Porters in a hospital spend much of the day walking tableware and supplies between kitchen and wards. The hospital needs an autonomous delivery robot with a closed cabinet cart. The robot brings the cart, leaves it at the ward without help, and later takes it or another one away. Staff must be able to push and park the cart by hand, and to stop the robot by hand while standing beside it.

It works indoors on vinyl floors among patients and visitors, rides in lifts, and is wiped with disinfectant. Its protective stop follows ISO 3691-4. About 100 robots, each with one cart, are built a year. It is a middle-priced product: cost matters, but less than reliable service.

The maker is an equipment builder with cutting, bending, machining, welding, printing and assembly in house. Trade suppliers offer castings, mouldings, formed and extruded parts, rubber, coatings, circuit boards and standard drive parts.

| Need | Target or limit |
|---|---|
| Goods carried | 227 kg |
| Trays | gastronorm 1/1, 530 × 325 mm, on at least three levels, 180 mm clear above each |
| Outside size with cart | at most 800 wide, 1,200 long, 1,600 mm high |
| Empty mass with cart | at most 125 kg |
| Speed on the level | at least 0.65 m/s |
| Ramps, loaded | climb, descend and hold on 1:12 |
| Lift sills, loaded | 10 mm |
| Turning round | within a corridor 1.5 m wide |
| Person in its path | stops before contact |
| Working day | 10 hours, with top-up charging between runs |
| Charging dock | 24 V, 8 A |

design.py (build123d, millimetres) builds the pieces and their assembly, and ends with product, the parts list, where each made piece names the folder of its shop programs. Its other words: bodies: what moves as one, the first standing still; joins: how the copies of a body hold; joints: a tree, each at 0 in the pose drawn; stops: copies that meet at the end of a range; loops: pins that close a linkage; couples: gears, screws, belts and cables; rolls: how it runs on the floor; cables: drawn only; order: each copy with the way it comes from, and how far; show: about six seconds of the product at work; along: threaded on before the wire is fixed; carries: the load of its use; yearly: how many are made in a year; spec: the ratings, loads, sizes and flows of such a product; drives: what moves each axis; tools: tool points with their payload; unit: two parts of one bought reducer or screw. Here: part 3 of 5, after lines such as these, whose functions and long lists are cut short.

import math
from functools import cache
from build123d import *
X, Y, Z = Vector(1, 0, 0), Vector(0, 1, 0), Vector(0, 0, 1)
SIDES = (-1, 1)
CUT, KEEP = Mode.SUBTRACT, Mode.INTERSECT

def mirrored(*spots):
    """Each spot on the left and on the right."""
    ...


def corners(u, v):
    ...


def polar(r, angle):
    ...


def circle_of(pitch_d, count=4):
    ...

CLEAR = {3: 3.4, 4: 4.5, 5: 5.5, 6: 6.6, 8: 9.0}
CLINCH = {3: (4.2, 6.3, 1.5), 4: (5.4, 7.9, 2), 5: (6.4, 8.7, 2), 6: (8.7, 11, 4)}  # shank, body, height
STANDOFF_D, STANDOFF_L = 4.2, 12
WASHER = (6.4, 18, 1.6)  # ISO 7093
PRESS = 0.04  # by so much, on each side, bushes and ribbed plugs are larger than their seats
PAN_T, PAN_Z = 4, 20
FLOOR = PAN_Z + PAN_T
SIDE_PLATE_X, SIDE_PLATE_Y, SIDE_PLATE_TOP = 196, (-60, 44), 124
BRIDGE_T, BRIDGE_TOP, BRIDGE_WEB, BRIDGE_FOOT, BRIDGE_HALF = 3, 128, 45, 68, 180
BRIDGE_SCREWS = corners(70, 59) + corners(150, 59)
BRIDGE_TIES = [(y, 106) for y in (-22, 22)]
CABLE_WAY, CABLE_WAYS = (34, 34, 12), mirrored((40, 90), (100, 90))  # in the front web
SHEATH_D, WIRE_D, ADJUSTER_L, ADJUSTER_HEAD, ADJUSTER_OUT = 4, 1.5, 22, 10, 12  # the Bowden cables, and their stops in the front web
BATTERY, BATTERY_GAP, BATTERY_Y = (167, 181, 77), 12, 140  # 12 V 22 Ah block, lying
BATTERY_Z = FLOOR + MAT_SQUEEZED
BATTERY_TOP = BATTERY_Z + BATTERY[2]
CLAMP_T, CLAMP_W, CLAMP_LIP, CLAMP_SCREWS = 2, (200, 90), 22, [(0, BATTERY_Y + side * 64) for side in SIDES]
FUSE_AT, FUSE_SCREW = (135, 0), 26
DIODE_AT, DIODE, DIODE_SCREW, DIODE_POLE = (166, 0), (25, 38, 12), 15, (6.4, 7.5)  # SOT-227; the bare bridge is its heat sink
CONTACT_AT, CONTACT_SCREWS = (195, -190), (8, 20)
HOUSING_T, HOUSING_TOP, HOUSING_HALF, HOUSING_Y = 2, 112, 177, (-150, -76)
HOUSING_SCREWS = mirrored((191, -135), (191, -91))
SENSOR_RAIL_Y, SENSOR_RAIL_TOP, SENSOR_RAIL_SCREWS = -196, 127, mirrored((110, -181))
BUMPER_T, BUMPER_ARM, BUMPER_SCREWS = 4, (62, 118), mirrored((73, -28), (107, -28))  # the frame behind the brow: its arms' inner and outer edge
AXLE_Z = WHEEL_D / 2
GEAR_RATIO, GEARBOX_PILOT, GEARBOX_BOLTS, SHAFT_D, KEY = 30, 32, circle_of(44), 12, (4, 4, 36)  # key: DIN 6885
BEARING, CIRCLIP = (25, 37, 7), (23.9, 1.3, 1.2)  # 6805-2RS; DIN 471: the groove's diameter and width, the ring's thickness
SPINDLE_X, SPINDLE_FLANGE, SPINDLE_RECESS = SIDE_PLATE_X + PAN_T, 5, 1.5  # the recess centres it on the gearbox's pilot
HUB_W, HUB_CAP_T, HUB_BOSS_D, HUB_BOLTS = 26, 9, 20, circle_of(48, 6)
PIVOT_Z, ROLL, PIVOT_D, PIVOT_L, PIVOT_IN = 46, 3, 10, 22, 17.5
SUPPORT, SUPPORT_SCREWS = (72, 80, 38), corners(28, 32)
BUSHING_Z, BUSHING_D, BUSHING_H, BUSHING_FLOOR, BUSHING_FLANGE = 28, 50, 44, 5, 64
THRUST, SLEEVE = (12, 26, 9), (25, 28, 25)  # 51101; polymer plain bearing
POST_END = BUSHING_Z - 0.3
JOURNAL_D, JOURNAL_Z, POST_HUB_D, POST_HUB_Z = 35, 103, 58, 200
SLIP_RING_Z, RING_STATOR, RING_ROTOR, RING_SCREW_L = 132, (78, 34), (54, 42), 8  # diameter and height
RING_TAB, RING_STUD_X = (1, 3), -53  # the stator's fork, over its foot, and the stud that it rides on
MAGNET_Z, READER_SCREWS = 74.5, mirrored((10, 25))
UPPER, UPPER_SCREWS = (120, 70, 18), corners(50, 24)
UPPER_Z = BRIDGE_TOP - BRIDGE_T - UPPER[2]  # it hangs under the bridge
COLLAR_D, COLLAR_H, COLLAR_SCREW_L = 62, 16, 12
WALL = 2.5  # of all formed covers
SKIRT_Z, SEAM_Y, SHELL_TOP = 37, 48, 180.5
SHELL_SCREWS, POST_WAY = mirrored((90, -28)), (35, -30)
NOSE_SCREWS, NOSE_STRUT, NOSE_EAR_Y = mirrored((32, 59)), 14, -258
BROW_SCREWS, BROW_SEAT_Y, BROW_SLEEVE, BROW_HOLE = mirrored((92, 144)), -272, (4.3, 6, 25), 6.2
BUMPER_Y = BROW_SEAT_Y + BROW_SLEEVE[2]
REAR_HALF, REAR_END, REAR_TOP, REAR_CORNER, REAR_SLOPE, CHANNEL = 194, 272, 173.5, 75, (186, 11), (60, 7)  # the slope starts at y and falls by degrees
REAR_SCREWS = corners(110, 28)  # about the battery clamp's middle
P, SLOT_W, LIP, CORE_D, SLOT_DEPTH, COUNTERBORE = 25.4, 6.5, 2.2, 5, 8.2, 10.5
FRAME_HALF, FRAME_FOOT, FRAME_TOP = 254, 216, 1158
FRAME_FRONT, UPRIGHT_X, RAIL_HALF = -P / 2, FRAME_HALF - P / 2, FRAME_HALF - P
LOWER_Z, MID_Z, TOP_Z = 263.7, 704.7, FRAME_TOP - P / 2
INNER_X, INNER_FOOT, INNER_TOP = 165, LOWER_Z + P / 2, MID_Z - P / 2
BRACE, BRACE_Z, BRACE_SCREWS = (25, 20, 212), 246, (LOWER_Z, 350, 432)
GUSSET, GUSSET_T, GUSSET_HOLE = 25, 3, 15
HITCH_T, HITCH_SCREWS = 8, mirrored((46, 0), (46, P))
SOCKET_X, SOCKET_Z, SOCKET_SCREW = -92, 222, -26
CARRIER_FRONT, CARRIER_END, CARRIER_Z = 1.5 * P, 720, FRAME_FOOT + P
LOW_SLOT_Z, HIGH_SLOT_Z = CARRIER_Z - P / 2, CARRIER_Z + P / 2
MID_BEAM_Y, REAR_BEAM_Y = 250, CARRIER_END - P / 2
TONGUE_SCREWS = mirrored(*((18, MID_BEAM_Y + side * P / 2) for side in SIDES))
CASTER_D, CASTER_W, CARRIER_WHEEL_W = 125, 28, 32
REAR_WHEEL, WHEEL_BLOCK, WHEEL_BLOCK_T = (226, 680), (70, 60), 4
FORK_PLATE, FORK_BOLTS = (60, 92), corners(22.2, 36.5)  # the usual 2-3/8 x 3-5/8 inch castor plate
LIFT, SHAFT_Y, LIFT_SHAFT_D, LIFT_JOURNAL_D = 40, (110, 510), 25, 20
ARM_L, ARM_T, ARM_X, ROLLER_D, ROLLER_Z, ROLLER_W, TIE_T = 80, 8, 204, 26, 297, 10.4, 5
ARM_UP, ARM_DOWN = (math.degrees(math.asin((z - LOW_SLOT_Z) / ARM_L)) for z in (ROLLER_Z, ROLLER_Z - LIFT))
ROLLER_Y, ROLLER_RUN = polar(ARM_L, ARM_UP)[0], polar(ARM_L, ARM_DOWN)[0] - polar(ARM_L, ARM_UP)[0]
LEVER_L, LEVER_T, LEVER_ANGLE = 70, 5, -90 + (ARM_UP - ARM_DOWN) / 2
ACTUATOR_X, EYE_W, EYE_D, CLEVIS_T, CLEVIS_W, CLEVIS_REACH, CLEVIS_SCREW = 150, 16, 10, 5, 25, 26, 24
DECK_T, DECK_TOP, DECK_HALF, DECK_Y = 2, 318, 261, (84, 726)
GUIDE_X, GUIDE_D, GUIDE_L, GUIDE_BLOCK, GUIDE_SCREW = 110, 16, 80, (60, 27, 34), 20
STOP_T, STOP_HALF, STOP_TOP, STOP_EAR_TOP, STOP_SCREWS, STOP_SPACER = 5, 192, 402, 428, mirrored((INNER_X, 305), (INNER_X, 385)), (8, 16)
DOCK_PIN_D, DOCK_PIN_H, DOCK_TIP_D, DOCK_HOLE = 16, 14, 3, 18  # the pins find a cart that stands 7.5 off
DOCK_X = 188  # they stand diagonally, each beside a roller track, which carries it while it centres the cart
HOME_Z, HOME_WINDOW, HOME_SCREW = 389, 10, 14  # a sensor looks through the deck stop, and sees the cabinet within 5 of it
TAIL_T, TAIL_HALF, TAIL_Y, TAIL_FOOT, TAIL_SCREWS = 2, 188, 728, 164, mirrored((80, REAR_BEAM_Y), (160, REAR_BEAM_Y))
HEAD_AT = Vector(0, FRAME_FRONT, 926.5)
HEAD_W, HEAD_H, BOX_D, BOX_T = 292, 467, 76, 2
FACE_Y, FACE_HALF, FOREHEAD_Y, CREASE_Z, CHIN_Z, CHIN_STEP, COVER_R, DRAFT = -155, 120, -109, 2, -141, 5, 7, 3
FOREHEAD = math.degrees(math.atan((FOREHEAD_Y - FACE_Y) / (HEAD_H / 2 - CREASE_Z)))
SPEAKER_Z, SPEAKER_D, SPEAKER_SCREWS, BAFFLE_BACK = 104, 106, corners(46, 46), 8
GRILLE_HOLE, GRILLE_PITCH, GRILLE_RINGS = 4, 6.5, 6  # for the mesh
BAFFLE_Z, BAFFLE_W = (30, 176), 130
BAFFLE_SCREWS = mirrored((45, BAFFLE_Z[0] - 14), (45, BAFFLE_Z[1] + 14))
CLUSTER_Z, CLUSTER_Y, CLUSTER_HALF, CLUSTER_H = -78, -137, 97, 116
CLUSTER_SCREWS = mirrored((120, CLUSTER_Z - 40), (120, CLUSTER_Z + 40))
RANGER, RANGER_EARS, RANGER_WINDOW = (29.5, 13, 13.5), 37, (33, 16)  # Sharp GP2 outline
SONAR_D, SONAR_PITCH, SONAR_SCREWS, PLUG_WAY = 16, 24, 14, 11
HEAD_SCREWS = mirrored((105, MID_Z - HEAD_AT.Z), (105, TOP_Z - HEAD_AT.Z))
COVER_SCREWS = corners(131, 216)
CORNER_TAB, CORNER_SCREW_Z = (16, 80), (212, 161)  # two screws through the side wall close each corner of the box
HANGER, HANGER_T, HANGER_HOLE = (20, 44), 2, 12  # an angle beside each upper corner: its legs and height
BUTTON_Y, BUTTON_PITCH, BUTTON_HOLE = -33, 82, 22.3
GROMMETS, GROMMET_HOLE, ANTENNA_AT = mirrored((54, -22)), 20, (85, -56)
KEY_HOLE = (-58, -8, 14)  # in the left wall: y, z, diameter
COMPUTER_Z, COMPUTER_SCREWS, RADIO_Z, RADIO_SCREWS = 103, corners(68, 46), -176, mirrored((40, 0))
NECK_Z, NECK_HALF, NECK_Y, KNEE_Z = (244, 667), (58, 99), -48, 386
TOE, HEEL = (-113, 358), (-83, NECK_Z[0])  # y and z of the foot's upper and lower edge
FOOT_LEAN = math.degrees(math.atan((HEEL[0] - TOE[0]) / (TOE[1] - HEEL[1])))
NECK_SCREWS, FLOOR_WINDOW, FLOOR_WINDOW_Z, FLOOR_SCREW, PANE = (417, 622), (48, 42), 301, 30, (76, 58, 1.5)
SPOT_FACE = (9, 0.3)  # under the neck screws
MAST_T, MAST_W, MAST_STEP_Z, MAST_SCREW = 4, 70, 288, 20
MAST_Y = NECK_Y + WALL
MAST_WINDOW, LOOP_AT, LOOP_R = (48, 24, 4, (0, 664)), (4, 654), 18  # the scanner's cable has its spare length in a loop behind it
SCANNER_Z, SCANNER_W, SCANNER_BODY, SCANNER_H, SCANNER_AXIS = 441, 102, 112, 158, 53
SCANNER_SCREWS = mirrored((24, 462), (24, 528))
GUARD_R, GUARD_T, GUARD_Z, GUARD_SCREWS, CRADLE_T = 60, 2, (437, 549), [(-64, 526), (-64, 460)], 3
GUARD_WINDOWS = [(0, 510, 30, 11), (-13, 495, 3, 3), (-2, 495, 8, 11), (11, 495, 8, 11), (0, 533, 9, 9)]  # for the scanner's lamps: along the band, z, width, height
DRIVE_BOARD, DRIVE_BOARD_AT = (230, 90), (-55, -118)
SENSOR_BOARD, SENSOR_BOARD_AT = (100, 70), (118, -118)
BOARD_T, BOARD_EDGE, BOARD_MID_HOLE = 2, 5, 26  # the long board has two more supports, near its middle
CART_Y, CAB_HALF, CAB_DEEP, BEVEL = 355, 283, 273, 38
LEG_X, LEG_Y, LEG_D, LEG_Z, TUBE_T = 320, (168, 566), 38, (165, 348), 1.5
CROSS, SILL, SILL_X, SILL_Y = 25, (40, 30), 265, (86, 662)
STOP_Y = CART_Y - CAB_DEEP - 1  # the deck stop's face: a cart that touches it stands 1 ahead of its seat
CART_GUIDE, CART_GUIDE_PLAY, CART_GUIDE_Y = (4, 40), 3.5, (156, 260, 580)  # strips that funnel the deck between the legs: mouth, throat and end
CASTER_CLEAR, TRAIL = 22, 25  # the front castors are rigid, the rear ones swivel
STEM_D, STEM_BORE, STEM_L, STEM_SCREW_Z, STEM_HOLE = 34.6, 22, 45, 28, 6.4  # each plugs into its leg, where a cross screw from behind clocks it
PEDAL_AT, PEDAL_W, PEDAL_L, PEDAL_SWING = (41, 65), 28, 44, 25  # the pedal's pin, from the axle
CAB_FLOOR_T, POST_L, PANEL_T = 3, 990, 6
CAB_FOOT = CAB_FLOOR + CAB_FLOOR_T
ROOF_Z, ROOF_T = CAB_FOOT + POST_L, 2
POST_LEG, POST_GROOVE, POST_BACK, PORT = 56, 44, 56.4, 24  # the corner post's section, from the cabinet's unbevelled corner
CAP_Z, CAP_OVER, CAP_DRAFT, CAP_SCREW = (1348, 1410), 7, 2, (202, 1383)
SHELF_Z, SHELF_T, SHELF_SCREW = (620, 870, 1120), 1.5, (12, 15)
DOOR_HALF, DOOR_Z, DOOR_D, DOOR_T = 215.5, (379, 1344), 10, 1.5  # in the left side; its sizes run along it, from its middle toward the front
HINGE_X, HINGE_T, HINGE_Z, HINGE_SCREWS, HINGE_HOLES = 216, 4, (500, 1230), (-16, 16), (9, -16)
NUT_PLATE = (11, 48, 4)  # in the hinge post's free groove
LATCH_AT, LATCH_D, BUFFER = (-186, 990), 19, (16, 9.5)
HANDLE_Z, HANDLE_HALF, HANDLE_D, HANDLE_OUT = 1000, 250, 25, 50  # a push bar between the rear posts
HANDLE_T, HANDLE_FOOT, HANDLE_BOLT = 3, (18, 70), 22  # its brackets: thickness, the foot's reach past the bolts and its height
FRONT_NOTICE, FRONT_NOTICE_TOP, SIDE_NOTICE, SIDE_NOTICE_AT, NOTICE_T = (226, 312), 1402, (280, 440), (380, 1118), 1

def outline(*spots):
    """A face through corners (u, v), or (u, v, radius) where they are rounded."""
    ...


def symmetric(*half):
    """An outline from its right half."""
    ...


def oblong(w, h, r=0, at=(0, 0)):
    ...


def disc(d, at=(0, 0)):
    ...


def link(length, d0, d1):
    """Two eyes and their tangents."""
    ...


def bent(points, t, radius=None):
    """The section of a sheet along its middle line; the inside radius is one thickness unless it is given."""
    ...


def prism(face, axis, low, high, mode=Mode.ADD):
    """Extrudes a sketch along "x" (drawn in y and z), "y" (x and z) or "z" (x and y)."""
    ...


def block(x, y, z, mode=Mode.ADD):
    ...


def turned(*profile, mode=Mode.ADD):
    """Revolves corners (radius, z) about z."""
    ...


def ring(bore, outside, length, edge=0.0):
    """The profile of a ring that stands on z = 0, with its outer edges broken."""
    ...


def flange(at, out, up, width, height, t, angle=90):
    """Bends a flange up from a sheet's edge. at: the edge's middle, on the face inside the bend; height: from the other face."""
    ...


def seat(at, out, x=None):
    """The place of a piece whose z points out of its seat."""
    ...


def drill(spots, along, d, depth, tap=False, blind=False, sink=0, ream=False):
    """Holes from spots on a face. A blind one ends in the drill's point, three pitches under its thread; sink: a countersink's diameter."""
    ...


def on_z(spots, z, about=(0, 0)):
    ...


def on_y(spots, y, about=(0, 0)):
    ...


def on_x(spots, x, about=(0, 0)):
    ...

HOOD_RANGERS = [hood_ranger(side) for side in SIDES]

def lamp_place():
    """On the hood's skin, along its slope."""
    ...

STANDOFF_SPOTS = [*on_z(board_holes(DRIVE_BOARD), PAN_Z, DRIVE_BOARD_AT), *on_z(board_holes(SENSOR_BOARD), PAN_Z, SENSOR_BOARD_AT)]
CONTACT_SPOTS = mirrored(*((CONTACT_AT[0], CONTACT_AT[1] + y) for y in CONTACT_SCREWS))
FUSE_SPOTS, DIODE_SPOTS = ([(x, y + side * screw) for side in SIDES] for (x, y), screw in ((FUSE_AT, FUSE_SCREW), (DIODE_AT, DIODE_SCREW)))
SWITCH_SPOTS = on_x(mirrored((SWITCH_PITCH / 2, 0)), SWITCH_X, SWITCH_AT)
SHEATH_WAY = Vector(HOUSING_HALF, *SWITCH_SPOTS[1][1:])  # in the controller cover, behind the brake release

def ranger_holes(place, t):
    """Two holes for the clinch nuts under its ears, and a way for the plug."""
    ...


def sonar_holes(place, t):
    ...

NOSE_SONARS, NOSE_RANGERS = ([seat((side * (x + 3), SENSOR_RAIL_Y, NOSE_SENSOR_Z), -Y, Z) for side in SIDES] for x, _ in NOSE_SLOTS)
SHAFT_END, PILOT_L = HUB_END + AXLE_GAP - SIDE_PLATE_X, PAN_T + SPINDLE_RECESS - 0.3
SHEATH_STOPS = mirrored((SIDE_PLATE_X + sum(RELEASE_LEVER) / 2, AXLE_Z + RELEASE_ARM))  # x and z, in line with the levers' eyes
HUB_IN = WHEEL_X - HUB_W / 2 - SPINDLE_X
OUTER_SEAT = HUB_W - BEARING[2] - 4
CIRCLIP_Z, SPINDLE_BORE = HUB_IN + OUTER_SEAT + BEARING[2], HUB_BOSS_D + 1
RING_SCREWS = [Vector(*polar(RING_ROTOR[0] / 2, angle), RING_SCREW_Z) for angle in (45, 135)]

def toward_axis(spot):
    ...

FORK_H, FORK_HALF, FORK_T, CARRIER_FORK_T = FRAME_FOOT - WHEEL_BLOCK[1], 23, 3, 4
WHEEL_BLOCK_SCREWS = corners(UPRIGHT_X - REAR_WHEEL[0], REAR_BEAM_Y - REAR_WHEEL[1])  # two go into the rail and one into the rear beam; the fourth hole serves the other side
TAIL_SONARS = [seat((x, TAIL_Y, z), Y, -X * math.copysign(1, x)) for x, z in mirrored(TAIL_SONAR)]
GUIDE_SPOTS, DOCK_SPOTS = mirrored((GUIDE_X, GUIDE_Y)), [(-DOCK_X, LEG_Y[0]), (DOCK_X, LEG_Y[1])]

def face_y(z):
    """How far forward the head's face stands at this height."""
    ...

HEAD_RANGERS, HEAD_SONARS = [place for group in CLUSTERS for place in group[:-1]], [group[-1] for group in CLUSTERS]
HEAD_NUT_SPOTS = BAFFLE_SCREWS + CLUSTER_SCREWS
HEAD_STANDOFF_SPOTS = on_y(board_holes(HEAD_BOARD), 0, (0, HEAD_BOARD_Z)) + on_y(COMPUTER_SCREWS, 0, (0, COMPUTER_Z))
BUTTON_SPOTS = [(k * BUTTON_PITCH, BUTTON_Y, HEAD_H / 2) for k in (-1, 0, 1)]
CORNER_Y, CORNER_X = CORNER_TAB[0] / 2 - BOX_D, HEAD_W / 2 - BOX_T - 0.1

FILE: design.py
def make_head_box():
    wide, high = HEAD_W / 2 - 2 * BOX_T, HEAD_H / 2 - 2 * BOX_T
    with BuildPart() as box:
        block((-wide, wide), (-BOX_T, 0), (-high, high))
        for side in SIDES:
            flange((side * wide, -BOX_T, 0), X * side, -Y, 2 * high - 1, BOX_D, BOX_T)
            flange((0, -BOX_T, side * high), Z * side, -Y, 2 * wide - 1, BOX_D, BOX_T)
            ends = sorted((side * (wide - 1), side * (HEAD_W / 2 - BOX_T - 0.6)))
            for top in SIDES:  # the top and the floor reach out to the side walls
                block(ends, (-BOX_D, -2 * BOX_T - 1), (top * (HEAD_H / 2 - BOX_T), top * HEAD_H / 2))
                block((side * (HEAD_W / 2 - BOX_T), side * HEAD_W / 2), (-BOX_D, -2 * BOX_T - 1), (top * (high - 1), top * (HEAD_H / 2 - 0.5)))
                root = Vector(side * (CORNER_X - 2 * BOX_T), CORNER_Y, top * (HEAD_H / 2 - BOX_T))
                block((root.X, side * CORNER_X), (-BOX_D, CORNER_TAB[0] + BOX_T - BOX_D), (root.Z, top * HEAD_H / 2), CUT)
                flange(root, X * side, -Z * top, *CORNER_TAB, BOX_T)
                drill([(side * HEAD_W / 2, CORNER_Y, top * z) for z in CORNER_SCREW_Z], -X * side, CLEAR[3], BOX_T)
                drill([(side * CORNER_X, CORNER_Y, top * z) for z in CORNER_SCREW_Z], -X * side, CLINCH[3][0], BOX_T)
            drill([(side * HEAD_W / 2, -HANGER_HOLE, TOP_Z - HEAD_AT.Z)], -X * side, CLINCH[6][0], BOX_T)
        drill(on_y(HEAD_SCREWS, 0), -Y, CLEAR[6], BOX_T)
        drill(on_y(HEAD_NUT_SPOTS, 0), -Y, CLINCH[4][0], BOX_T)
        drill(on_y(COVER_SCREWS, 0), -Y, 4, BOX_T)
        drill(HEAD_STANDOFF_SPOTS, -Y, STANDOFF_D, BOX_T)
        drill(on_y(RADIO_SCREWS, 0, (0, RADIO_Z)), -Y, CLINCH[3][0], BOX_T)
        drill(BUTTON_SPOTS, -Z, BUTTON_HOLE, BOX_T)
        drill(on_z(GROMMETS, -HEAD_H / 2), Z, GROMMET_HOLE, BOX_T)
        drill(on_z([ANTENNA_AT], -HEAD_H / 2), Z, 6, BOX_T)
        drill([(-HEAD_W / 2, *KEY_HOLE[:2])], X, KEY_HOLE[2], BOX_T)
    return box.part


def make_head_hanger():
    """Its legs lie along x and y and are alike, so that it serves both sides; its top is level with the rail's."""
    (leg, high), t = HANGER, HANGER_T
    with BuildPart() as hanger:
        prism(bent([(leg, t / 2), (t / 2, t / 2), (t / 2, leg)], t), "z", P / 2 - high, P / 2)
        drill([(HANGER_HOLE, 0, 0)], Y, CLEAR[6], t)
        drill([(0, HANGER_HOLE, 0)], X, CLEAR[6], t)
    return hanger.part


def make_cluster_bracket():
    side, foot, front = CLUSTER_HALF - BOX_T / 2, -1.5 * BOX_T, CLUSTER_Y + BOX_T / 2
    with BuildPart() as bracket:
        prism(bent([(-side - 33, foot), (-side, foot), (-side, front), (side, front), (side, foot), (side + 33, foot)], BOX_T), "z", CLUSTER_Z - CLUSTER_H / 2, CLUSTER_Z + CLUSTER_H / 2)
        for place in HEAD_RANGERS:
            ranger_holes(place, BOX_T)
        for place in HEAD_SONARS:
            sonar_holes(place, BOX_T)
        drill(on_y(CLUSTER_SCREWS, -BOX_T), -Y, CLEAR[4], BOX_T)
    return bracket.part


FOREHEAD_OUT = Vector(0, -math.cos(math.radians(FOREHEAD)), math.sin(math.radians(FOREHEAD)))
SPEAKER_AT = seat((0, face_y(SPEAKER_Z) + BAFFLE_BACK, SPEAKER_Z), FOREHEAD_OUT, X)
SPEAKER_SPOTS = [(SPEAKER_AT * Pos(u, v)).position for u, v in SPEAKER_SCREWS]


def make_speaker_bracket():
    (low, high), foot = BAFFLE_Z, -1.5 * BOX_T
    y = lambda z: face_y(z) + BAFFLE_BACK + BOX_T / 2 / -FOREHEAD_OUT.Y
    with BuildPart() as bracket:
        prism(bent([(foot, low - 23), (foot, low), (y(low), low), (y(high), high), (foot, high), (foot, high + 23)], BOX_T), "x", -BAFFLE_W / 2, BAFFLE_W / 2)
        drill([SPEAKER_AT.position], -FOREHEAD_OUT, 94, BOX_T)
        drill(SPEAKER_SPOTS, -FOREHEAD_OUT, CLINCH[4][0], BOX_T)
        drill(on_y(BAFFLE_SCREWS, -BOX_T), -Y, CLEAR[4], BOX_T)
    return bracket.part


def make_speaker():
    r = SPEAKER_D / 2 - 1.2
    with BuildPart() as speaker:
        turned((0, -44), (30, -44), (30, -26), (24, -26), (46, -4), (46, 0), (r, 0), (r, 8.5, 2), (r - 7, 8.5), (r - 9, 6.5), (22, 9.5, 60), (0, 9.5))
        prism(oblong(108, 108, 10), "z", 0, 2)
        drill(on_z(SPEAKER_SCREWS, 0), Z, CLEAR[4], 2)
        grille = [(0, 0), *(spot for k in range(1, GRILLE_RINGS + 1) for spot in circle_of(2 * k * GRILLE_PITCH, 6 * k))]
        drill(on_z(grille, 10), -Z, GRILLE_HOLE, 6)
    return speaker.part


def make_ranger():
    long, wide, high = RANGER
    with BuildPart() as ranger:
        prism(oblong(long, wide, 1), "z", 0, high - 2)
        prism(oblong(RANGER_EARS + 7.5, 7.5, 3.7), "z", 0, 1.5)
        prism(disc(8.4, (-10, 0)), "z", 0, high)
        prism(oblong(16, 8.4, 1, (5.5, 0)), "z", 0, high)
        prism(oblong(8, 4.5), "z", -7, 0)  # the three-pole socket
        drill(on_z(mirrored((RANGER_EARS / 2, 0)), 0), Z, 3.2, 1.5)
    return ranger.part


def make_sonar():
    with BuildPart() as sonar:
        prism(oblong(43, 20, 1.5), "z", 0, 1.5)
        for side in SIDES:
            prism(disc(SONAR_D, (side * SONAR_PITCH / 2, 0)), "z", 0, 14.5)
            prism(disc(SONAR_D - 4, (side * SONAR_PITCH / 2, 0)), "z", 13, 14.5, CUT)
        prism(oblong(4.5, 8, 0, (SONAR_PITCH / 2, 0)), "z", -7, 0)
        drill(on_z([(0, side * SONAR_SCREWS / 2) for side in SIDES], 0), Z, 3.2, 1.5)
    return sonar.part


@cache
def make_mushroom_button():
    with BuildPart() as button:
        turned((0, -16), (11, -16), (11, 0), (15, 0), (15, 14), (13, 14), (13, 16), (18, 19), (18, 23), (11, 27, 20), (0, 27))
    return button.part


def make_mode_switch():
    with BuildPart() as switch:
        turned((0, -16), (11, -16), (11, 0), (15, 0), (15, 17, 2), (0, 17))
    return switch.part


def make_contact_block():
    """It screws onto a button's barrel, under the panel."""
    with BuildPart() as contacts:
        prism(oblong(30, 32, 3), "z", -30, 0)
        drill([(0, 0, 0)], -Z, 22, 16)
    return contacts.part


def make_grommet():
    r = GROMMET_HOLE / 2
    with BuildPart() as grommet:
        turned((r - 2.5, -2), (r + 2.5, -2, 1), (r + 2.5, 0), (r, 0), (r, BOX_T), (r + 1.5, BOX_T), (r + 1.5, BOX_T + 0.5), (r - 0.5, BOX_T + 2), (r - 2.5, BOX_T + 2))
    return grommet.part


def make_blind_plug():
    r = KEY_HOLE[2] / 2
    with BuildPart() as plug:
        turned((0, -5), (r - 0.5, -5), (r + 0.4, -BOX_T - 0.5), (r + 0.4, -BOX_T), (r - 0.1, -BOX_T), (r - 0.1, 0), (r + 1.5, 0), (r + 1.5, 1.5, 1), (0, 1.5))
    return plug.part


def make_antenna():
    with BuildPart() as antenna:
        prism(oblong(96, 34, 10), "z", -17, 0)
        fillet(antenna.edges().group_by(Axis.Z)[0], 6)
    return antenna.part


def make_computer():
    with BuildPart() as computer:  # 3.5 inch single-board format
        prism(oblong(146, 102, 2), "z", 0, BOARD_T)
        block((-45, 45), (-34, 34), (0, 6))
        for k in range(-5, 6):
            block((8 * k - 1, 8 * k + 1), (-34, 34), (0, 22))
        for side in SIDES:
            block((side * 56, side * 73), (-30, 30), (0, 15))
        drill(on_z(COMPUTER_SCREWS, 0), Z, 3.2, BOARD_T)
    return computer.part


def make_radio():
    with BuildPart() as radio:
        prism(oblong(92, 46, 3), "z", 0, 1.5)
        prism(oblong(66, 46, 3), "z", 0, 20)
        drill(on_z(RADIO_SCREWS, 0), Z, 3.2, 1.5)
    return radio.part


# ---------------------------------------------------------------- neck and scanner


def neck_core(*profile):
    """A part of the tapering neck, less its rounding; profile: (y, z) down its face."""
    r, (low, high), (narrow, wide) = COVER_R, NECK_Z, NECK_HALF
    half = lambda z: narrow + (wide - narrow) * (z - low) / (high - low) - r + 2
    with BuildPart() as core:
        with BuildSketch(Plane.XZ.offset(-FRAME_FRONT - 10)):
            add(symmetric((half(low - 14), low - 14), (half(high + 14), high + 14)))
        extrude(amount=120, taper=DRAFT)
        prism(outline((0, profile[0][1]), *profile, (0, profile[-1][1])), "x", -120, 120, KEEP)
    return core.part


@cache
def neck_body(inset=0):
    r, lean = COVER_R, math.tan(math.radians(FOOT_LEAN))
    toe = (TOE[0] + r, TOE[1] - 2)
    cores_of_neck = [neck_core((NECK_Y + r, 700), (NECK_Y + r, 200)), neck_core((NECK_Y + 20, KNEE_Z + 2), toe, (toe[0] + 160 * lean, toe[1] - 160))]
    with BuildPart() as body:
        for core in cores_of_neck:
            add(offset(core, r - inset, kind=Kind.ARC, mode=Mode.PRIVATE))
    return body.part


FOOT_OUT = Vector(0, -math.cos(math.radians(FOOT_LEAN)), -math.sin(math.radians(FOOT_LEAN)))

FOOT_FACE = Vector(0, TOE[0] + COVER_R + (TOE[1] - 2 - FLOOR_WINDOW_Z) * math.tan(math.radians(FOOT_LEAN)) + COVER_R / FOOT_OUT.Y, FLOOR_WINDOW_Z)
FLOOR_SPOTS = [FOOT_FACE + X * side * FLOOR_SCREW for side in SIDES]
CRADLE_Z = (GUARD_Z[0] + 7, GUARD_Z[1] - 5)


def neck_windows():
    return [oblong(*FLOOR_WINDOW, 3.5, (0, FLOOR_WINDOW_Z)), oblong(2 * GUARD_R - 2, CRADLE_Z[1] - CRADLE_Z[0] + 4, 3.5, (0, sum(CRADLE_Z) / 2))]


def make_neck_cover():
    with BuildPart() as cover:
        add(neck_body())
        add(neck_body(WALL), mode=CUT)
        block((-150, 150), (-150, FRAME_FRONT - 0.8), NECK_Z, KEEP)
        for window in neck_windows():
            prism(window, "y", -150, NECK_Y + WALL + 1, CUT)
        for z in NECK_SCREWS:
            prism(disc(SPOT_FACE[0], (0, z)), "y", NECK_Y - 1, NECK_Y + SPOT_FACE[1], CUT)
        drill([(0, NECK_Y, z) for z in NECK_SCREWS], Y, CLEAR[4], WALL)
        drill(FLOOR_SPOTS, -FOOT_OUT, CLEAR[3], WALL)
    return cover.part


SCANNER_LEAD = (0, 495)


def make_mast():
    t = MAST_T
    foot, web, top = FRAME_FRONT - t / 2, MAST_Y + t / 2, MID_Z - P / 2 - t / 2
    with BuildPart() as mast:
        prism(bent([(foot, LOWER_Z - P / 2 + 0.7), (foot, MAST_STEP_Z), (web, MAST_STEP_Z), (web, top), (P / 2, top)], t), "x", -MAST_W / 2, MAST_W / 2)
        drill(on_y(mirrored((MAST_SCREW, LOWER_Z)), FRAME_FRONT), -Y, CLEAR[6], t)
        drill(on_z(mirrored((MAST_SCREW, 0)), MID_Z - P / 2), -Z, CLEAR[6], t)
        drill([(0, MAST_Y, z) for z in NECK_SCREWS], Y, 4, t, tap=True)
        drill(on_y(SCANNER_SCREWS, MAST_Y), Y, CLEAR[5], t)
        drill(on_y([SCANNER_LEAD], MAST_Y), Y, 24, t)
        prism(oblong(*MAST_WINDOW), "y", MAST_Y, MAST_Y + t, CUT)
    return mast.part


def make_scanner_cradle():
    ear, back = GUARD_R - GUARD_T - CRADLE_T / 2, MAST_Y - CRADLE_T / 2
    with BuildPart() as cradle:
        prism(bent([(-ear, back - 30), (-ear, back), (ear, back), (ear, back - 30)], CRADLE_T), "z", *CRADLE_Z)
        drill(on_y(SCANNER_SCREWS, MAST_Y), -Y, CLEAR[5], CRADLE_T)
        drill(on_y([SCANNER_LEAD], MAST_Y), -Y, 24, CRADLE_T)
        for side in SIDES:
            drill(on_x(GUARD_SCREWS, side * (GUARD_R - GUARD_T)), -X * side, 3, CRADLE_T, tap=True)
    return cradle.part


SCANNER_AT = Vector(0, MAST_Y - CRADLE_T - SCANNER_AXIS, SCANNER_Z)


def make_scanner():
    """About its mirror's axis."""
    r = SCANNER_W / 2
    with BuildPart() as scanner:
        prism(symmetric((r, -r, r - 1), (r, SCANNER_AXIS, 4)), "z", 0, SCANNER_BODY)
        turned((0, SCANNER_BODY), (37, SCANNER_BODY), (46, SCANNER_H - 15), (48, SCANNER_H - 15), (48, SCANNER_H, 4), (0, SCANNER_H))
        for x in (-9, 0, 9):  # status lamps
            prism(disc(5, (x, GUARD_WINDOWS[0][1] - SCANNER_Z)), "y", -r - 1.5, 0)
        drill(on_y(SCANNER_SCREWS, SCANNER_AXIS, (0, -SCANNER_Z)), -Y, 5, 10)
    return scanner.part


def make_scanner_guard():
    """About the scanner's axis."""
    back = NECK_Y - 0.5 - SCANNER_AT.Y
    band = lambda r: Face(Wire([Edge.make_line((r, back), (r, 0)), Edge.make_three_point_arc((r, 0), (0, -r), (-r, 0)), Edge.make_line((-r, 0), (-r, back)), Edge.make_line((-r, back), (r, back))]))
    with BuildPart() as guard:
        prism(band(GUARD_R), "z", *GUARD_Z)
        prism(band(GUARD_R - GUARD_T), "z", *GUARD_Z, CUT)
        for along, z, w, h in GUARD_WINDOWS:
            way = Rot(0, 0, math.degrees(along / GUARD_R))
            loft([way * (Plane.XZ.offset(r) * (disc(w, (0, z)) if w == h else oblong(w * r / (GUARD_R - 1), h, 2, (0, z)))) for r in (GUARD_R - 6, GUARD_R + 1)], ruled=True, mode=CUT)
        for side in SIDES:
            drill(on_x(GUARD_SCREWS, side * GUARD_R, (-SCANNER_AT.Y, 0)), -X * side, CLEAR[3], GUARD_T)
    return guard.part


def make_floor_pane():
    with BuildPart() as pane:
        prism(oblong(*PANE[:2], 5), "z", 0, PANE[2])
        drill(on_z(mirrored((FLOOR_SCREW, 0)), 0), Z, CLEAR[3], PANE[2])
    return pane.part


def make_floor_sensor():
    with BuildPart() as sensor:
        prism(oblong(2 * FLOOR_SCREW + 10, 14, 3), "z", -6, 0)
        prism(oblong(FLOOR_WINDOW[0] + 4, FLOOR_WINDOW[1] + 6, 3), "z", -24, 0)
        drill(on_z(mirrored((FLOOR_SCREW, 0)), 0), -Z, 3, 6)
    return sensor.part


# ---------------------------------------------------------------- cart


def make_leg():
    with BuildPart() as leg:
        turned(*ring(LEG_D - 2 * TUBE_T, LEG_D, LEG_Z[1] - LEG_Z[0]))
        drill([(0, LEG_D / 2, STEM_SCREW_Z)], -Y, STEM_HOLE, TUBE_T + 1)
    return leg.part


def make_leg_cap():
    with BuildPart() as cap:
        turned((0, -10), (LEG_D / 2 - TUBE_T - 1, -10), (LEG_D / 2 - TUBE_T + PRESS, -8), (LEG_D / 2 - TUBE_T + PRESS, 0), (LEG_D / 2, 0), (LEG_D / 2, 3, 2), (0, 3))
    return cap.part


def box_tube(wide, high, axis, half):
    prism(oblong(wide, high, 3), axis, -half, half)
    prism(oblong(wide - 2 * TUBE_T, high - 2 * TUBE_T, 3 - TUBE_T), axis, -half, half, CUT)


CROSS_HALF = LEG_X - 15


def make_cross_tube():
    """It has a hole for a dock pin on each side, so it serves in front and behind, either way round."""
    with BuildPart() as tube:
        box_tube(CROSS, CROSS, "x", CROSS_HALF)
        for side in SIDES:
            prism(disc(LEG_D + 0.1, (side * LEG_X, 0)), "z", -CROSS, CROSS, CUT)
        drill(on_z(mirrored((DOCK_X, 0)), -CROSS / 2), Z, DOCK_HOLE, TUBE_T)
    return tube.part


def make_cart_guide():
    (t, high), (mouth, throat, end) = CART_GUIDE, CART_GUIDE_Y
    x = DECK_HALF + CART_GUIDE_PLAY + t / 2
    with BuildPart() as guide:
        prism(bent([(LEG_X - LEG_D / 2 - 0.5, mouth), (x, throat), (x, end)], t), "z", -high / 2, high / 2)
    return guide.part


PORT_SPOTS = corners(CAB_HALF - PORT, CAB_DEEP - PORT)
SILL_MID = sum(SILL_Y) / 2


def make_sill(side):
    with BuildPart() as sill:
        box_tube(*SILL, "y", (SILL_Y[1] - SILL_Y[0]) / 2)
        for way, d in ((1, CLEAR[6]), (-1, 13)):  # the bolts' heads pass through the lower wall
            drill(on_z([spot for spot in PORT_SPOTS if spot[0] * side > 0], way * SILL[1] / 2, (-side * SILL_X, CART_Y - SILL_MID)), -Z * way, d, TUBE_T)
    return sill.part


def make_left_sill():
    return make_sill(1)


def make_right_sill():
    return make_sill(-1)


def make_sill_plug():
    with BuildPart() as plug:
        prism(oblong(*SILL, 3), "z", 0, 3)
        prism(oblong(*(size - 2 * (TUBE_T - PRESS) for size in SILL), 3 - TUBE_T + PRESS), "z", -10, 0)
    return plug.part


def octagon(half, deep, diagonal):
    """The cabinet's plan; on its bevels x + y is the diagonal."""
    return symmetric((diagonal - deep, -deep), (half, half - diagonal), (half, diagonal - half), (diagonal - deep, deep))


DIAGONAL = CAB_HALF + CAB_DEEP - BEVEL


def make_cabinet_floor():
    with BuildPart() as floor:
        prism(octagon(CAB_HALF, CAB_DEEP, DIAGONAL), "z", 0, CAB_FLOOR_T)
        drill(on_z(PORT_SPOTS, 0), Z, CLEAR[6], CAB_FLOOR_T)
    return floor.part


def post_section():
    """The corner post; the cabinet lies toward -x and -y of its unbevelled corner."""
    lip = PANEL_T + 2.4
    half = [(-17.9, -22.9), (-15.5, -22.5), (0, -BEVEL), (0, -POST_LEG), (-2, -POST_LEG), (-2, -POST_GROOVE), (-lip, -POST_GROOVE), (-lip, -POST_LEG), (-lip - 2, -POST_LEG), (-lip - 2, lip + 2 - POST_BACK)]
    room = [(-2.5, -39), (-16.2, -25.3), (-19.5, -28.6), (-6.6, -41.5), (-2.5, -41.5)]
    flip = lambda spots: [(v, u) for u, v in spots[::-1]]
    with BuildSketch() as section:
        add(outline(*half, *flip(half)))
        add([outline(*room), outline(*flip(room)), disc(CORE_D, (-PORT, -PORT))], mode=CUT)
    return section.sketch.face()


DIAGONAL_OUT, DIAGONAL_ALONG = Vector(1, 1).normalized(), Vector(1, -1).normalized()
SHELF_SPOT = Vector(-POST_BACK / 2, -POST_BACK / 2, -SHELF_SCREW[1]) + DIAGONAL_ALONG * SHELF_SCREW[0]
HINGE_SPOTS = [[(HINGE_X + x, 0, z + dz) for z in HINGE_Z for dz in HINGE_SCREWS] for x in HINGE_HOLES]
BEVEL_SPOTS = [(-BEVEL / 2, -BEVEL / 2, side * HANDLE_BOLT) for side in SIDES]  # the handle's bolts go through the post's solid middle
POST_DEEP = (POST_BACK - BEVEL) / math.sqrt(2)  # from the bevel to the back


def make_corner_post(hinged=False, handled=False):
    with BuildPart() as post:
        prism(post_section(), "z", 0, POST_L)
        drill([(-PORT, -PORT, 0)], Z, 6, 22, tap=True)
        drill([(-PORT, -PORT, POST_L)], -Z, 6, 22, tap=True)
        drill([SHELF_SPOT + Z * (z - CAB_FOOT) for z in SHELF_Z], DIAGONAL_OUT, 4, 6, tap=True)
        if hinged:
            drill([(x - CAB_DEEP, 0, z - CAB_FOOT) for x, _, z in HINGE_SPOTS[0]], -Y, CLEAR[4], 2)
        if handled:
            drill([Vector(spot) + Z * (HANDLE_Z - CAB_FOOT) for spot in BEVEL_SPOTS], -DIAGONAL_OUT, CLEAR[6], POST_DEEP)
    return post.part


def make_hinge_post():
    return make_corner_post(hinged=True)


def make_handle_post():
    return make_corner_post(handled=True)


def make_nut_plate():
    wide, long, thick = NUT_PLATE
    with BuildPart() as plate:
        prism(oblong(wide, long, 1, (1.8, 0)), "z", 0, thick)
        drill([(0, y, 0) for y in HINGE_SCREWS], Z, 4, thick, tap=True)
    return plate.part


def make_panel(half):
    with BuildPart() as panel:
        block((POST_GROOVE + 1 - half, half - POST_GROOVE - 1), (0, POST_L - 1.5), (-PANEL_T / 2, PANEL_T / 2))
    return panel.part


def make_side_panel():
    return make_panel(CAB_DEEP)


def make_front_panel():
    return make_panel(CAB_HALF)


def post_places(z=0):
    return [Location((x * CAB_HALF, y * CAB_DEEP, z), (0, 0, 90 * k)) for k, (x, y) in enumerate(((1, 1), (-1, 1), (-1, -1), (1, -1)))]


def shelf_screws(z=0):
    """Each screw's spot on its post, and the way into it."""
    return [((place * Pos(SHELF_SPOT)).position, (Rot(0, 0, 90 * k) * Pos(DIAGONAL_OUT)).position) for k, place in enumerate(post_places(z))]


def make_shelf():
    t = SHELF_T
    half, deep, diagonal = CAB_HALF - DOOR_D - 2 * t, CAB_DEEP - DOOR_D - 1 - 2 * t, CAB_HALF + CAB_DEEP - POST_BACK - 2 * t * math.sqrt(2)
    with BuildPart() as shelf:
        prism(octagon(half, deep, diagonal), "z", -t, 0)
        for side in SIDES:
            flange((side * half, 0, -t), X * side, -Z, 2 * (CAB_DEEP - POST_LEG) - 8, 25, t)
            flange((0, side * deep, -t), Y * side, -Z, 2 * (CAB_HALF - POST_LEG) - 4, 25, t)
        for spot, way in shelf_screws():
            flange(Vector(spot.X, spot.Y, -t) - way * 2 * t - way.cross(Z) * SHELF_SCREW[0], way, -Z, 40, 25, t)
            drill([spot], -way, CLEAR[4], t)
    return shelf.part


@cache
def cap_body(inset=0):
    r = COVER_R - 1
    grow = CAP_OVER - r + 10 * math.tan(math.radians(CAP_DRAFT))
    with BuildPart() as body:
        with BuildSketch(Plane.XY.offset(-10)):
            add(octagon(CAB_HALF + grow, CAB_DEEP + grow, DIAGONAL + grow * math.sqrt(2)))
        extrude(amount=CAP_Z[1] - CAP_Z[0] - r + 10, taper=CAP_DRAFT)
        offset(amount=r - inset, kind=Kind.ARC)
    return body.part


def cap_y(z):
    """The outside of the cap's front and rear wall, from the cabinet's middle."""
    return CAB_DEEP + CAP_OVER - (z - CAP_Z[0]) * math.tan(math.radians(CAP_DRAFT))


CAP_SPOTS = [(Vector(x, side * cap_y(z), z), Vector(0, side * math.cos(math.radians(CAP_DRAFT)), math.sin(math.radians(CAP_DRAFT)))) for x, z in mirrored(CAP_SCREW) for side in SIDES]


def make_top_cap():
    with BuildPart() as cap:
        add(cap_body())
        add(cap_body(WALL), mode=CUT)
        block((-400, 400), (-400, 400), (0, 100), KEEP)
        for spot, out in CAP_SPOTS:
            drill([spot - Z * CAP_Z[0]], -out, CLEAR[4], WALL)
    return cap.part


def make_roof():
    t = ROOF_T
    deep = cap_y(ROOF_Z + 2 * t) - WALL - 2 * t
    with BuildPart() as roof:
        prism(octagon(CAB_HALF, deep, DIAGONAL), "z", 0, t)
        for side in SIDES:
            flange((0, side * deep, t), Y * side, Z, 2 * CAP_SCREW[0] + 40, 30, t, 90 + CAP_DRAFT)
        drill(on_z(PORT_SPOTS, 0), Z, CLEAR[6], t)
        for spot, out in CAP_SPOTS:
            drill([spot - Z * ROOF_Z - out * (WALL - 0.5)], -out, CLINCH[4][0], t + 1)
    return roof.part


def make_door():  # its outside lies on y = 0
    t, mid = DOOR_T, sum(DOOR_Z) / 2
    half, high = DOOR_HALF - 2 * t, (DOOR_Z[1] - DOOR_Z[0]) / 2 - 2 * t
    with BuildPart() as door:
        block((-half, half), (-t, 0), (-high, high))
        for side in SIDES:
            flange((side * half, -t, 0), X * side, -Y, 2 * high - 1, DOOR_D, t)
            flange((0, -t, side * high), Z * side, -Y, 2 * half - 1, DOOR_D, t)
        drill([(x, 0, z - mid) for x, _, z in HINGE_SPOTS[1]], -Y, CLINCH[4][0], t)
        drill(on_y([LATCH_AT], 0, (0, -mid)), -Y, LATCH_D + 0.2, t)
    return door.part


def make_handle():
    with BuildPart() as handle:
        prism(disc(HANDLE_D), "x", -HANDLE_HALF, HANDLE_HALF)
        prism(disc(HANDLE_D - 2 * TUBE_T), "x", 20 - HANDLE_HALF, HANDLE_HALF - 20, CUT)
        for side in SIDES:
            drill([(side * HANDLE_HALF, 0, 0)], -X * side, 8, 20)
    return handle.part


def make_handle_bracket():
    """About the post's unbevelled corner: its foot lies on the bevel, and its ear points to the rear."""
    t, (reach, high) = HANDLE_T, HANDLE_FOOT
    middle, ear = Vector(BEVEL_SPOTS[0][:2]) + DIAGONAL_OUT * t / 2, HANDLE_HALF - CAB_HALF + t / 2
    toe, knee = middle + DIAGONAL_ALONG * reach, (ear, middle.X + middle.Y - ear)
    with BuildPart() as bracket:
        prism(bent([tuple(toe)[:2], knee, (ear, HANDLE_OUT + HANDLE_D)], t), "z", -high / 2, high / 2)
        prism(symmetric((high / 2, -BEVEL), (high / 2, 5), (16, HANDLE_OUT + 16, 14)).rotate(Axis.Z, -90), "x", -CAB_HALF, CAB_HALF, KEEP)
        drill(BEVEL_SPOTS, DIAGONAL_OUT, CLEAR[6], t)
        drill([(ear - t / 2, HANDLE_OUT, 0)], X, CLEAR[8], t)
    return bracket.part


def make_hinge_leaf(fixed):
    """About the pin, which lies along z."""
    x = HINGE_HOLES[0 if fixed else 1]
    with BuildPart() as leaf:
        block((math.copysign(HINGE_T + 0.2, x), x + math.copysign(8, x)), (-HINGE_T, 0), (-25, 25))
        for low, high in ((-25, -9), (9, 25)) if fixed else ((-8.9, 8.9),):
            prism(disc(2 * HINGE_T), "z", low, high)
            block((0, x), (-HINGE_T, 0), (low, high))
        prism(disc(4 if fixed else 4.1), "z", -9, 9, Mode.ADD if fixed else CUT)
        drill([(x, 0, z) for z in HINGE_SCREWS], -Y, CLEAR[4], HINGE_T, sink=9)
    return leaf.part


def make_buffer():
    d, high = BUFFER
    with BuildPart() as buffer:
        turned((0, 0), (d / 2, 0), (d / 2 - 2, high, 4), (0, high))
    return buffer.part


CAM_SEAT, CAM_T, CAM_RAMP = -(PANEL_T + 5), 3, (3.5, 1.5)  # the ramp draws the door in against the buffers, which then leave the cam 0.6 to take up


def make_latch_body():
    with BuildPart() as body:
        turned((6.05, CAM_SEAT + 0.1), (LATCH_D / 2, CAM_SEAT + 0.1), (LATCH_D / 2, 0), (14, 0), (12, 4), (6.05, 4))
    return body.part


def make_latch_knob():
    with BuildPart() as knob:
        turned((0, CAM_SEAT), (6, CAM_SEAT), (6, 4.1), (11, 4.1), (11, 10), (0, 10))
        prism(oblong(44, 9, 4), "z", 10, 28)
        prism(oblong(8, 8), "z", CAM_SEAT - CAM_T + 0.2, CAM_SEAT)
        drill([(0, 0, CAM_SEAT - CAM_T + 0.2)], Z, 5, 12)
    return knob.part


def make_latch_cam():
    with BuildPart() as cam:
        run, rise = CAM_RAMP
        prism(link(32, 20, 16), "z", 0, CAM_T - rise)
        loft([Pos(0, 0, CAM_T - rise) * link(32, 20, 16), Pos(0, 0, CAM_T) * link(32, 20 - 2 * run, 16 - 2 * run)], ruled=True)
        prism(oblong(8.1, 8.1), "z", 0, CAM_T, CUT)
    return cam.part


def make_notice(size):
    with BuildPart() as notice:
        prism(oblong(*size, 2), "z", 0, NOTICE_T)
    return notice.part


def make_front_notice():
    return make_notice(FRONT_NOTICE)


def make_side_notice():
    return make_notice(SIDE_NOTICE)


def make_notice_frame():
    with BuildPart() as frame:
        prism(oblong(*FRONT_NOTICE, 2), "z", 0, NOTICE_T)
        prism(oblong(FRONT_NOTICE[0] - 18, FRONT_NOTICE[1] - 28, 1), "z", 0, NOTICE_T, CUT)
    return frame.part


# ---------------------------------------------------------------- where the copies stand


def seats(spots, out, x=None):
    return [seat(spot, out, x) for spot in spots]


def each(places, *spots):
    """Spots (x, y, z) of a piece, on each of its copies."""
    return [place * Pos(spot) for place in places for spot in spots]


def sensor_screws(rangers, sonars):
    return each(rangers, *on_z(mirrored((RANGER_EARS / 2, 0)), 1.5)) + each(sonars, *((0, side * SONAR_SCREWS / 2, 1.5) for side in SIDES))


def nuts_for(screws, grip):
    """The nuts of these screws, so far under their heads."""
    return [screw * seat((0, 0, -grip), -Z) for screw in screws]


HERE, HEAD, CART = [Location()], Pos(HEAD_AT), Pos(0, CART_Y, 0)
DOOR = Location((CAB_HALF, CART_Y, 0), (0, 0, -90))  # its y points out of the cabinet
DRIVES = [seat((side * SIDE_PLATE_X, 0, AXLE_Z), X * side, Y * side) for side in SIDES]
WHEELS = each(DRIVES, (0, 0, PAN_T + HUB_IN))
CLAMP = Pos(0, BATTERY_Y, BATTERY_TOP)
ISOLATOR, RELEASE = seats(SWITCH_SPOTS, X, Y)
BOARD_Z = PAN_Z + STANDOFF_L
ARM_WAY = Vector(0, *polar(1, ARM_UP))
ROLLERS = [(side, Vector(0, y + ROLLER_Y, ROLLER_Z)) for y in SHAFT_Y for side in SIDES]
BLOCKS = [seat((side * RAIL_HALF, y, LOW_SLOT_Z), -X * side, -Y * side) for y in SHAFT_Y for side in SIDES]
EYE_HALF = EYE_W / 2 + 0.3
EYE_GRIP = 2 * (EYE_HALF + LEVER_T) + 0.2
CLEVISES = [seat((ACTUATOR_X + side * EYE_HALF, MID_BEAM_Y + P, LOW_SLOT_Z), Y, X * side) for side in SIDES]
WHEEL_BLOCKS = [Pos(side * REAR_WHEEL[0], REAR_WHEEL[1], FORK_H) for side in SIDES]
FORK_SCREWS = seats([spot.position for spot in each(WHEEL_BLOCKS, *on_z(FORK_BOLTS, -CARRIER_FORK_T))], -Z)
BRIDGE_BOLTS = seats(on_z(BRIDGE_SCREWS, PAN_Z), -Z) + [seat(spot, X * side) for side in SIDES for spot in on_x(BRIDGE_TIES, side * SPINDLE_X)]
BUMPER_BOLTS = seats(on_z(BUMPER_SCREWS, BRIDGE_TOP + BUMPER_T), Z)
TRACTOR_SENSOR_SCREWS, HEAD_SENSOR_SCREWS = sensor_screws(NOSE_RANGERS + HOOD_RANGERS, NOSE_SONARS), sensor_screws(HEAD_RANGERS, HEAD_SONARS)
CAP_SCREWS = [CART * seat(spot, out) for spot, out in CAP_SPOTS]
CORE_X = FRAME_HALF - SLOT_DEPTH
LEGS = mirrored(*((LEG_X, y) for y in LEG_Y))
CASTERS = [Vector(x, y - TRAIL * (y > CART_Y), CASTER_CLEAR + CASTER_D / 2) for x, y in LEGS]
PEDALS = [at + Vector(0, *PEDAL_AT) for at in CASTERS[2:]]
HINGES = [DOOR * Pos(HINGE_X, HINGE_T, z) for z in HINGE_Z]
LATCH = DOOR * seat((LATCH_AT[0], 0, LATCH_AT[1]), Y, -X)
HANDLE_BRACKETS = [seat((side * CAB_HALF, CART_Y + CAB_DEEP, HANDLE_Z), Z * side, X * side) for side in SIDES]
HANDLE_BOLTS = [place * seat(Vector(spot) + DIAGONAL_OUT * HANDLE_T, DIAGONAL_OUT) for place in HANDLE_BRACKETS for spot in BEVEL_SPOTS]
HANDLE_AT = Vector(0, CART_Y + CAB_DEEP + HANDLE_OUT, HANDLE_Z)
TAIL_SENSOR_SCREWS = sensor_screws([], TAIL_SONARS)
HOME_SENSOR = seat((0, STOP_Y - STOP_T, HOME_Z), -Y, X)
NOTICE_OUT = CAP_SPOTS[0][1]
NOTICE = seat((0, CART_Y - cap_y(FRONT_NOTICE_TOP), FRONT_NOTICE_TOP), NOTICE_OUT, X) * Pos(0, -FRONT_NOTICE[1] / 2)
PANEL_IN = 2.2 + PANEL_T / 2

# Each gusset: its corner, the ways of its legs, and the profiles that they lie on.
GUSSETS = [corner for k, side in enumerate(SIDES, 1) for corner in (
    (Vector(side * (INNER_X + P / 2), 0, INNER_TOP), X * side, -Z, "Cross rail-1", f"Inner upright-{k}"),
    (Vector(side * (INNER_X + P / 2), 0, INNER_FOOT), X * side, Z, "Cross beam-1", f"Inner upright-{k}"),
    (Vector(side * (INNER_X - P / 2), 0, INNER_FOOT), -X * side, Z, "Cross beam-1", f"Inner upright-{k}"),
    (Vector(side * RAIL_HALF, 0, LOWER_Z - P / 2), -X * side, -Z, "Cross beam-1", f"Upright-{k}"))]

# Screws that go into T-nuts: what they clamp is so thick; then, for each, the profile, the spot on its face and the way out.
SLOT_SCREWS = {
    "Gusset screw": (GUSSET_T, [hold for at, a, b, on_a, on_b in GUSSETS for hold in ((on_a, at + a * GUSSET_HOLE, b), (on_b, at + b * GUSSET_HOLE, a))]),
    "Brace screw": (BRACE[1] - 7, [("Cross beam-1" if z == LOWER_Z else f"Inner upright-{k}", (side * INNER_X, FRAME_FRONT, z), -Y) for k, side in enumerate(SIDES, 1) for z in BRACE_SCREWS]),
    "Hitch screw": (HITCH_T, [("Cross beam-1", spot, -Z) for spot in on_z(HITCH_SCREWS, LOWER_Z - P / 2)]),
    "Deck stop screw": (STOP_Y - P / 2, [(f"Inner upright-{1 + (x > 0)}", (x, P / 2, z), Y) for x, z in STOP_SCREWS]),
    "Tongue screw": (WASHER[2] + HITCH_T, [("Cross beam-2", spot, Z) for spot in on_z(TONGUE_SCREWS, CARRIER_Z)]),
    "Socket screw": (3, [("Cross beam-1", (SOCKET_X + SOCKET_SCREW, 0, LOWER_Z - P / 2), -Z)]),
    "Mast screw": (MAST_T, [*(("Cross beam-1", (side * MAST_SCREW, FRAME_FRONT, LOWER_Z), -Y) for side in SIDES), *(("Cross rail-1", (side * MAST_SCREW, 0, INNER_TOP), -Z) for side in SIDES)]),
    "Head screw": (BOX_T, [("Cross rail-1" if z < 0 else "Cross rail-2", HEAD_AT + Vector(x, 0, z), -Y) for x, z in HEAD_SCREWS]),
    "Hanger screw": (HANGER_T, [("Cross rail-2", (side * (HEAD_W / 2 + HANGER_HOLE), FRAME_FRONT, TOP_Z), -Y) for side in SIDES]),
    "Tail screw": (TAIL_T, [("Cross beam-3", spot, -Z) for spot in on_z(TAIL_SCREWS, FRAME_FOOT)]),
    "Clevis screw": (CLEVIS_T, [("Cross beam-2", spot.position, Y) for spot in each(CLEVISES, (CLEVIS_SCREW, 0, 0))]),
    "Guide block screw": (GUIDE_BLOCK[1] + WASHER[2], [("Cross beam-3", (x + way * GUIDE_SCREW, REAR_BEAM_Y - P / 2, HIGH_SLOT_Z), -Y) for x, _ in GUIDE_SPOTS for way in SIDES]),
    "Wheel block screw": (WHEEL_BLOCK_T, [(f"Carrier rail-{k}" if x > 0 else "Cross beam-3", (side * (REAR_WHEEL[0] + x), REAR_WHEEL[1] + y, FRAME_FOOT), -Z)
                                          for k, side in enumerate(SIDES, 1) for x, y in WHEEL_BLOCK_SCREWS if max(x, y) > 0]),
}
T_NUTS = [hold for _, holds in SLOT_SCREWS.values() for hold in holds]
OPEN_ENDS = [(P / 2, FRAME_TOP, Z), (P / 2, FRAME_FOOT, -Z), (CARRIER_END, CARRIER_Z, Y)]  # y, z and way out; caps also close the uprights' feet and the carrier rails' rear ends
RUNS = {"Upright": Z, "Inner upright": Z, "Cross rail": X, "Cross beam": X, "Carrier rail": Y}


def run_of(profile):
    return RUNS[profile.rpartition("-")[0]]


PLACES = {
    **{name: [seat(Vector(spot) + out * thick, out) for _, spot, out in holds] for name, (thick, holds) in SLOT_SCREWS.items()},
    "T-nut": [seat(spot, out, run_of(profile)) for profile, spot, out in T_NUTS],
    # tractor
    **dict.fromkeys(("Chassis", "Bridge", "Bumper frame", "Sensor rail", "Controller cover", "Front shell", "Rear cover", "Nose", "Brow", "Neck cover", "Mast", "Scanner cradle"), HERE),
    "Status lamp": [lamp_place()],
    "Chassis standoff": seats(STANDOFF_SPOTS, Z),
    "Bridge screw": BRIDGE_BOLTS,
    "Bridge foot nut": nuts_for(BRIDGE_BOLTS, PAN_T + BRIDGE_T),
    "Bumper screw": BUMPER_BOLTS,
    "Bumper nut": nuts_for(BUMPER_BOLTS, BUMPER_T + BRIDGE_T),
    "Ring stud": [Pos(RING_STUD_X, 0, BRIDGE_TOP - BRIDGE_T)],
    "Bridge top nut": seats(on_z(SHELL_SCREWS + FUSE_SPOTS + DIODE_SPOTS, BRIDGE_TOP - BRIDGE_T), -Z),
    "Edge strip": seats(on_y(CABLE_WAYS, BRIDGE_T - BRIDGE_WEB), -Y, X),
    "Bridge nut": seats(on_z(UPPER_SCREWS, BRIDGE_TOP), Z),
    "Adjuster nut": seats(on_y(SHEATH_STOPS, -BRIDGE_WEB), -Y),
    "Adjuster lock nut": seats(on_y(SHEATH_STOPS, -BRIDGE_WEB - CLINCH[6][2]), -Y),
    "Cable adjuster": seats(on_y(SHEATH_STOPS, -BRIDGE_WEB - ADJUSTER_OUT), -Y),
    "Cover grommet": [seat(SHEATH_WAY, -X)],
    **dict.fromkeys(("Gearbox", "Gearbox output", "Gearbox input", "Motor stator", "Motor rotor", "Motor brake", "Motor encoder"), DRIVES),
    "Spindle": each(DRIVES, (0, 0, PAN_T)),
    "Spindle screw": each(DRIVES, *on_z(GEARBOX_BOLTS, PAN_T + SPINDLE_FLANGE)),
    **dict.fromkeys(("Wheel bearing inner ring", "Wheel bearing outer ring"), each(WHEELS, (0, 0, 0), (0, 0, OUTER_SEAT))),
    "Wheel disc": WHEELS,
    "Wheel circlip": each(DRIVES, (0, 0, PAN_T + CIRCLIP_Z + CIRCLIP[1] - CIRCLIP[2])),
    "Tread": each(WHEELS, (0, 0, HUB_W / 2)),
    "Hub cap": each(WHEELS, (0, 0, HUB_W)),
    "Hub screw": each(WHEELS, *on_z(HUB_BOLTS, HUB_W + 4)),
    "Shaft key": each(DRIVES, (SHAFT_D / 2 - 2.5, 0, SHAFT_END - KEY[2])),
    "Axle washer": each(DRIVES, (0, 0, SHAFT_END)),
    "Axle screw": each(DRIVES, (0, 0, SHAFT_END + 1.2)),
    "Lower support": [Pos(0, 0, FLOOR)],
    "Lower support screw": seats(on_z(SUPPORT_SCREWS, PAN_Z), -Z),

    "Pivot pin": [seat((0, side * PIVOT_IN, PIVOT_Z), Y * side) for side in SIDES],
    "Bushing": [Pos(0, 0, BUSHING_Z)],
    "Thrust bearing": [Pos(0, 0, BUSHING_Z + BUSHING_FLOOR)],
    "Sleeve bearing": [Pos(0, 0, BUSHING_Z + BUSHING_H - SLEEVE[2] - 1)],
    "Swivel encoder": [Pos(0, 0, BUSHING_Z + BUSHING_H)],
    "Swivel encoder screw": seats(on_z(READER_SCREWS, BUSHING_Z + BUSHING_H + 2), Z),
    "Upper support": [Pos(0, 0, UPPER_Z)],
    "Upper support washer": seats(on_z(UPPER_SCREWS, UPPER_Z), -Z),
    "Upper support screw": seats(on_z(UPPER_SCREWS, UPPER_Z - WASHER[2]), -Z),
    "Drive board": [Pos(*DRIVE_BOARD_AT, BOARD_Z)],
    "Sensor board": [Pos(*SENSOR_BOARD_AT, BOARD_Z)],
    "Tractor board screw": seats([(x, y, BOARD_Z + BOARD_T) for x, y, _ in STANDOFF_SPOTS], Z),
    "Bracket screw": seats(on_z(HOUSING_SCREWS + SENSOR_RAIL_SCREWS, FLOOR + HOUSING_T), Z),
    "Charging contact": [Pos(x, y, FLOOR) for x, y in mirrored(CONTACT_AT)],
    "Contact screw": seats(on_z(CONTACT_SPOTS, FLOOR + 3), Z),
    "Battery mat": [Pos(side * (BATTERY_GAP + BATTERY[0]) / 2, BATTERY_Y, FLOOR) for side in SIDES],
    "Battery": [Location((side * BATTERY_GAP / 2, BATTERY_Y, BATTERY_Z), (0, 0, 90 - 90 * side)) for side in SIDES],
    "Battery clamp": [CLAMP],
    "Clamp stud": each([CLAMP], *on_z(REAR_SCREWS, 0)),
    "Clamp spacer": seats(on_z(CLAMP_SCREWS, FLOOR), Z),
    "Clamp screw": seats(on_z(CLAMP_SCREWS, BATTERY_TOP + CLAMP_T), Z),
    "Rear spacer": each([CLAMP], *on_z(REAR_SCREWS, CLAMP_T)),
    "Shell spacer": seats(on_z(SHELL_SCREWS, BRIDGE_TOP), Z),
    "Shell screw": seats(on_z(SHELL_SCREWS, SHELL_TOP) + on_z(REAR_SCREWS, REAR_TOP, (0, BATTERY_Y)), Z),
    "Main fuse": [Pos(*FUSE_AT, BRIDGE_TOP)],
    "Fuse screw": seats(on_z(FUSE_SPOTS, BRIDGE_TOP + 3), Z),
    "Charging diode": [Pos(*DIODE_AT, BRIDGE_TOP)],
    "Diode screw": seats(on_z(DIODE_SPOTS, BRIDGE_TOP + 2), Z),
    "Isolator": [ISOLATOR],
    **dict.fromkeys(("Brake release", "Release knob"), [RELEASE]),
    "Switch nut": nuts_for([ISOLATOR, RELEASE], PAN_T),
    "Nose insert": seats(on_y(NOSE_SCREWS, SENSOR_RAIL_Y), Y),
    "Nose screw": seats(on_y(NOSE_SCREWS, SENSOR_RAIL_Y + HOUSING_T), Y),
    "Brow nut": seats(on_y(BROW_SCREWS, BUMPER_Y + BUMPER_T), Y),
    "Brow sleeve": seats(on_y(BROW_SCREWS, BUMPER_Y), -Y),
    "Brow screw": seats(on_y(BROW_SCREWS, BROW_SEAT_Y), -Y),
    "Tractor ranger": NOSE_RANGERS + HOOD_RANGERS,
    "Tractor sonar": NOSE_SONARS,
    "Tractor sensor screw": TRACTOR_SENSOR_SCREWS,
    "Tractor sensor nut": nuts_for(TRACTOR_SENSOR_SCREWS, 1.5 + HOUSING_T),
    # post and frame
    "Post": [Pos(0, 0, POST_END)],
    "Collar": [Pos(0, 0, POST_HUB_Z - COLLAR_H)],
    "Collar screw": [seat((0, JOURNAL_D / 2 + COLLAR_SCREW_L, POST_HUB_Z - COLLAR_H / 2), Y)],
    **dict.fromkeys(("Slip ring rotor", "Slip ring stator"), [Pos(0, 0, SLIP_RING_Z)]),
    "Slip ring screw": [seat(Z * (SLIP_RING_Z + spot.Z) - toward_axis(spot) * (JOURNAL_D / 2 + RING_SCREW_L), -toward_axis(spot)) for spot in RING_SCREWS],
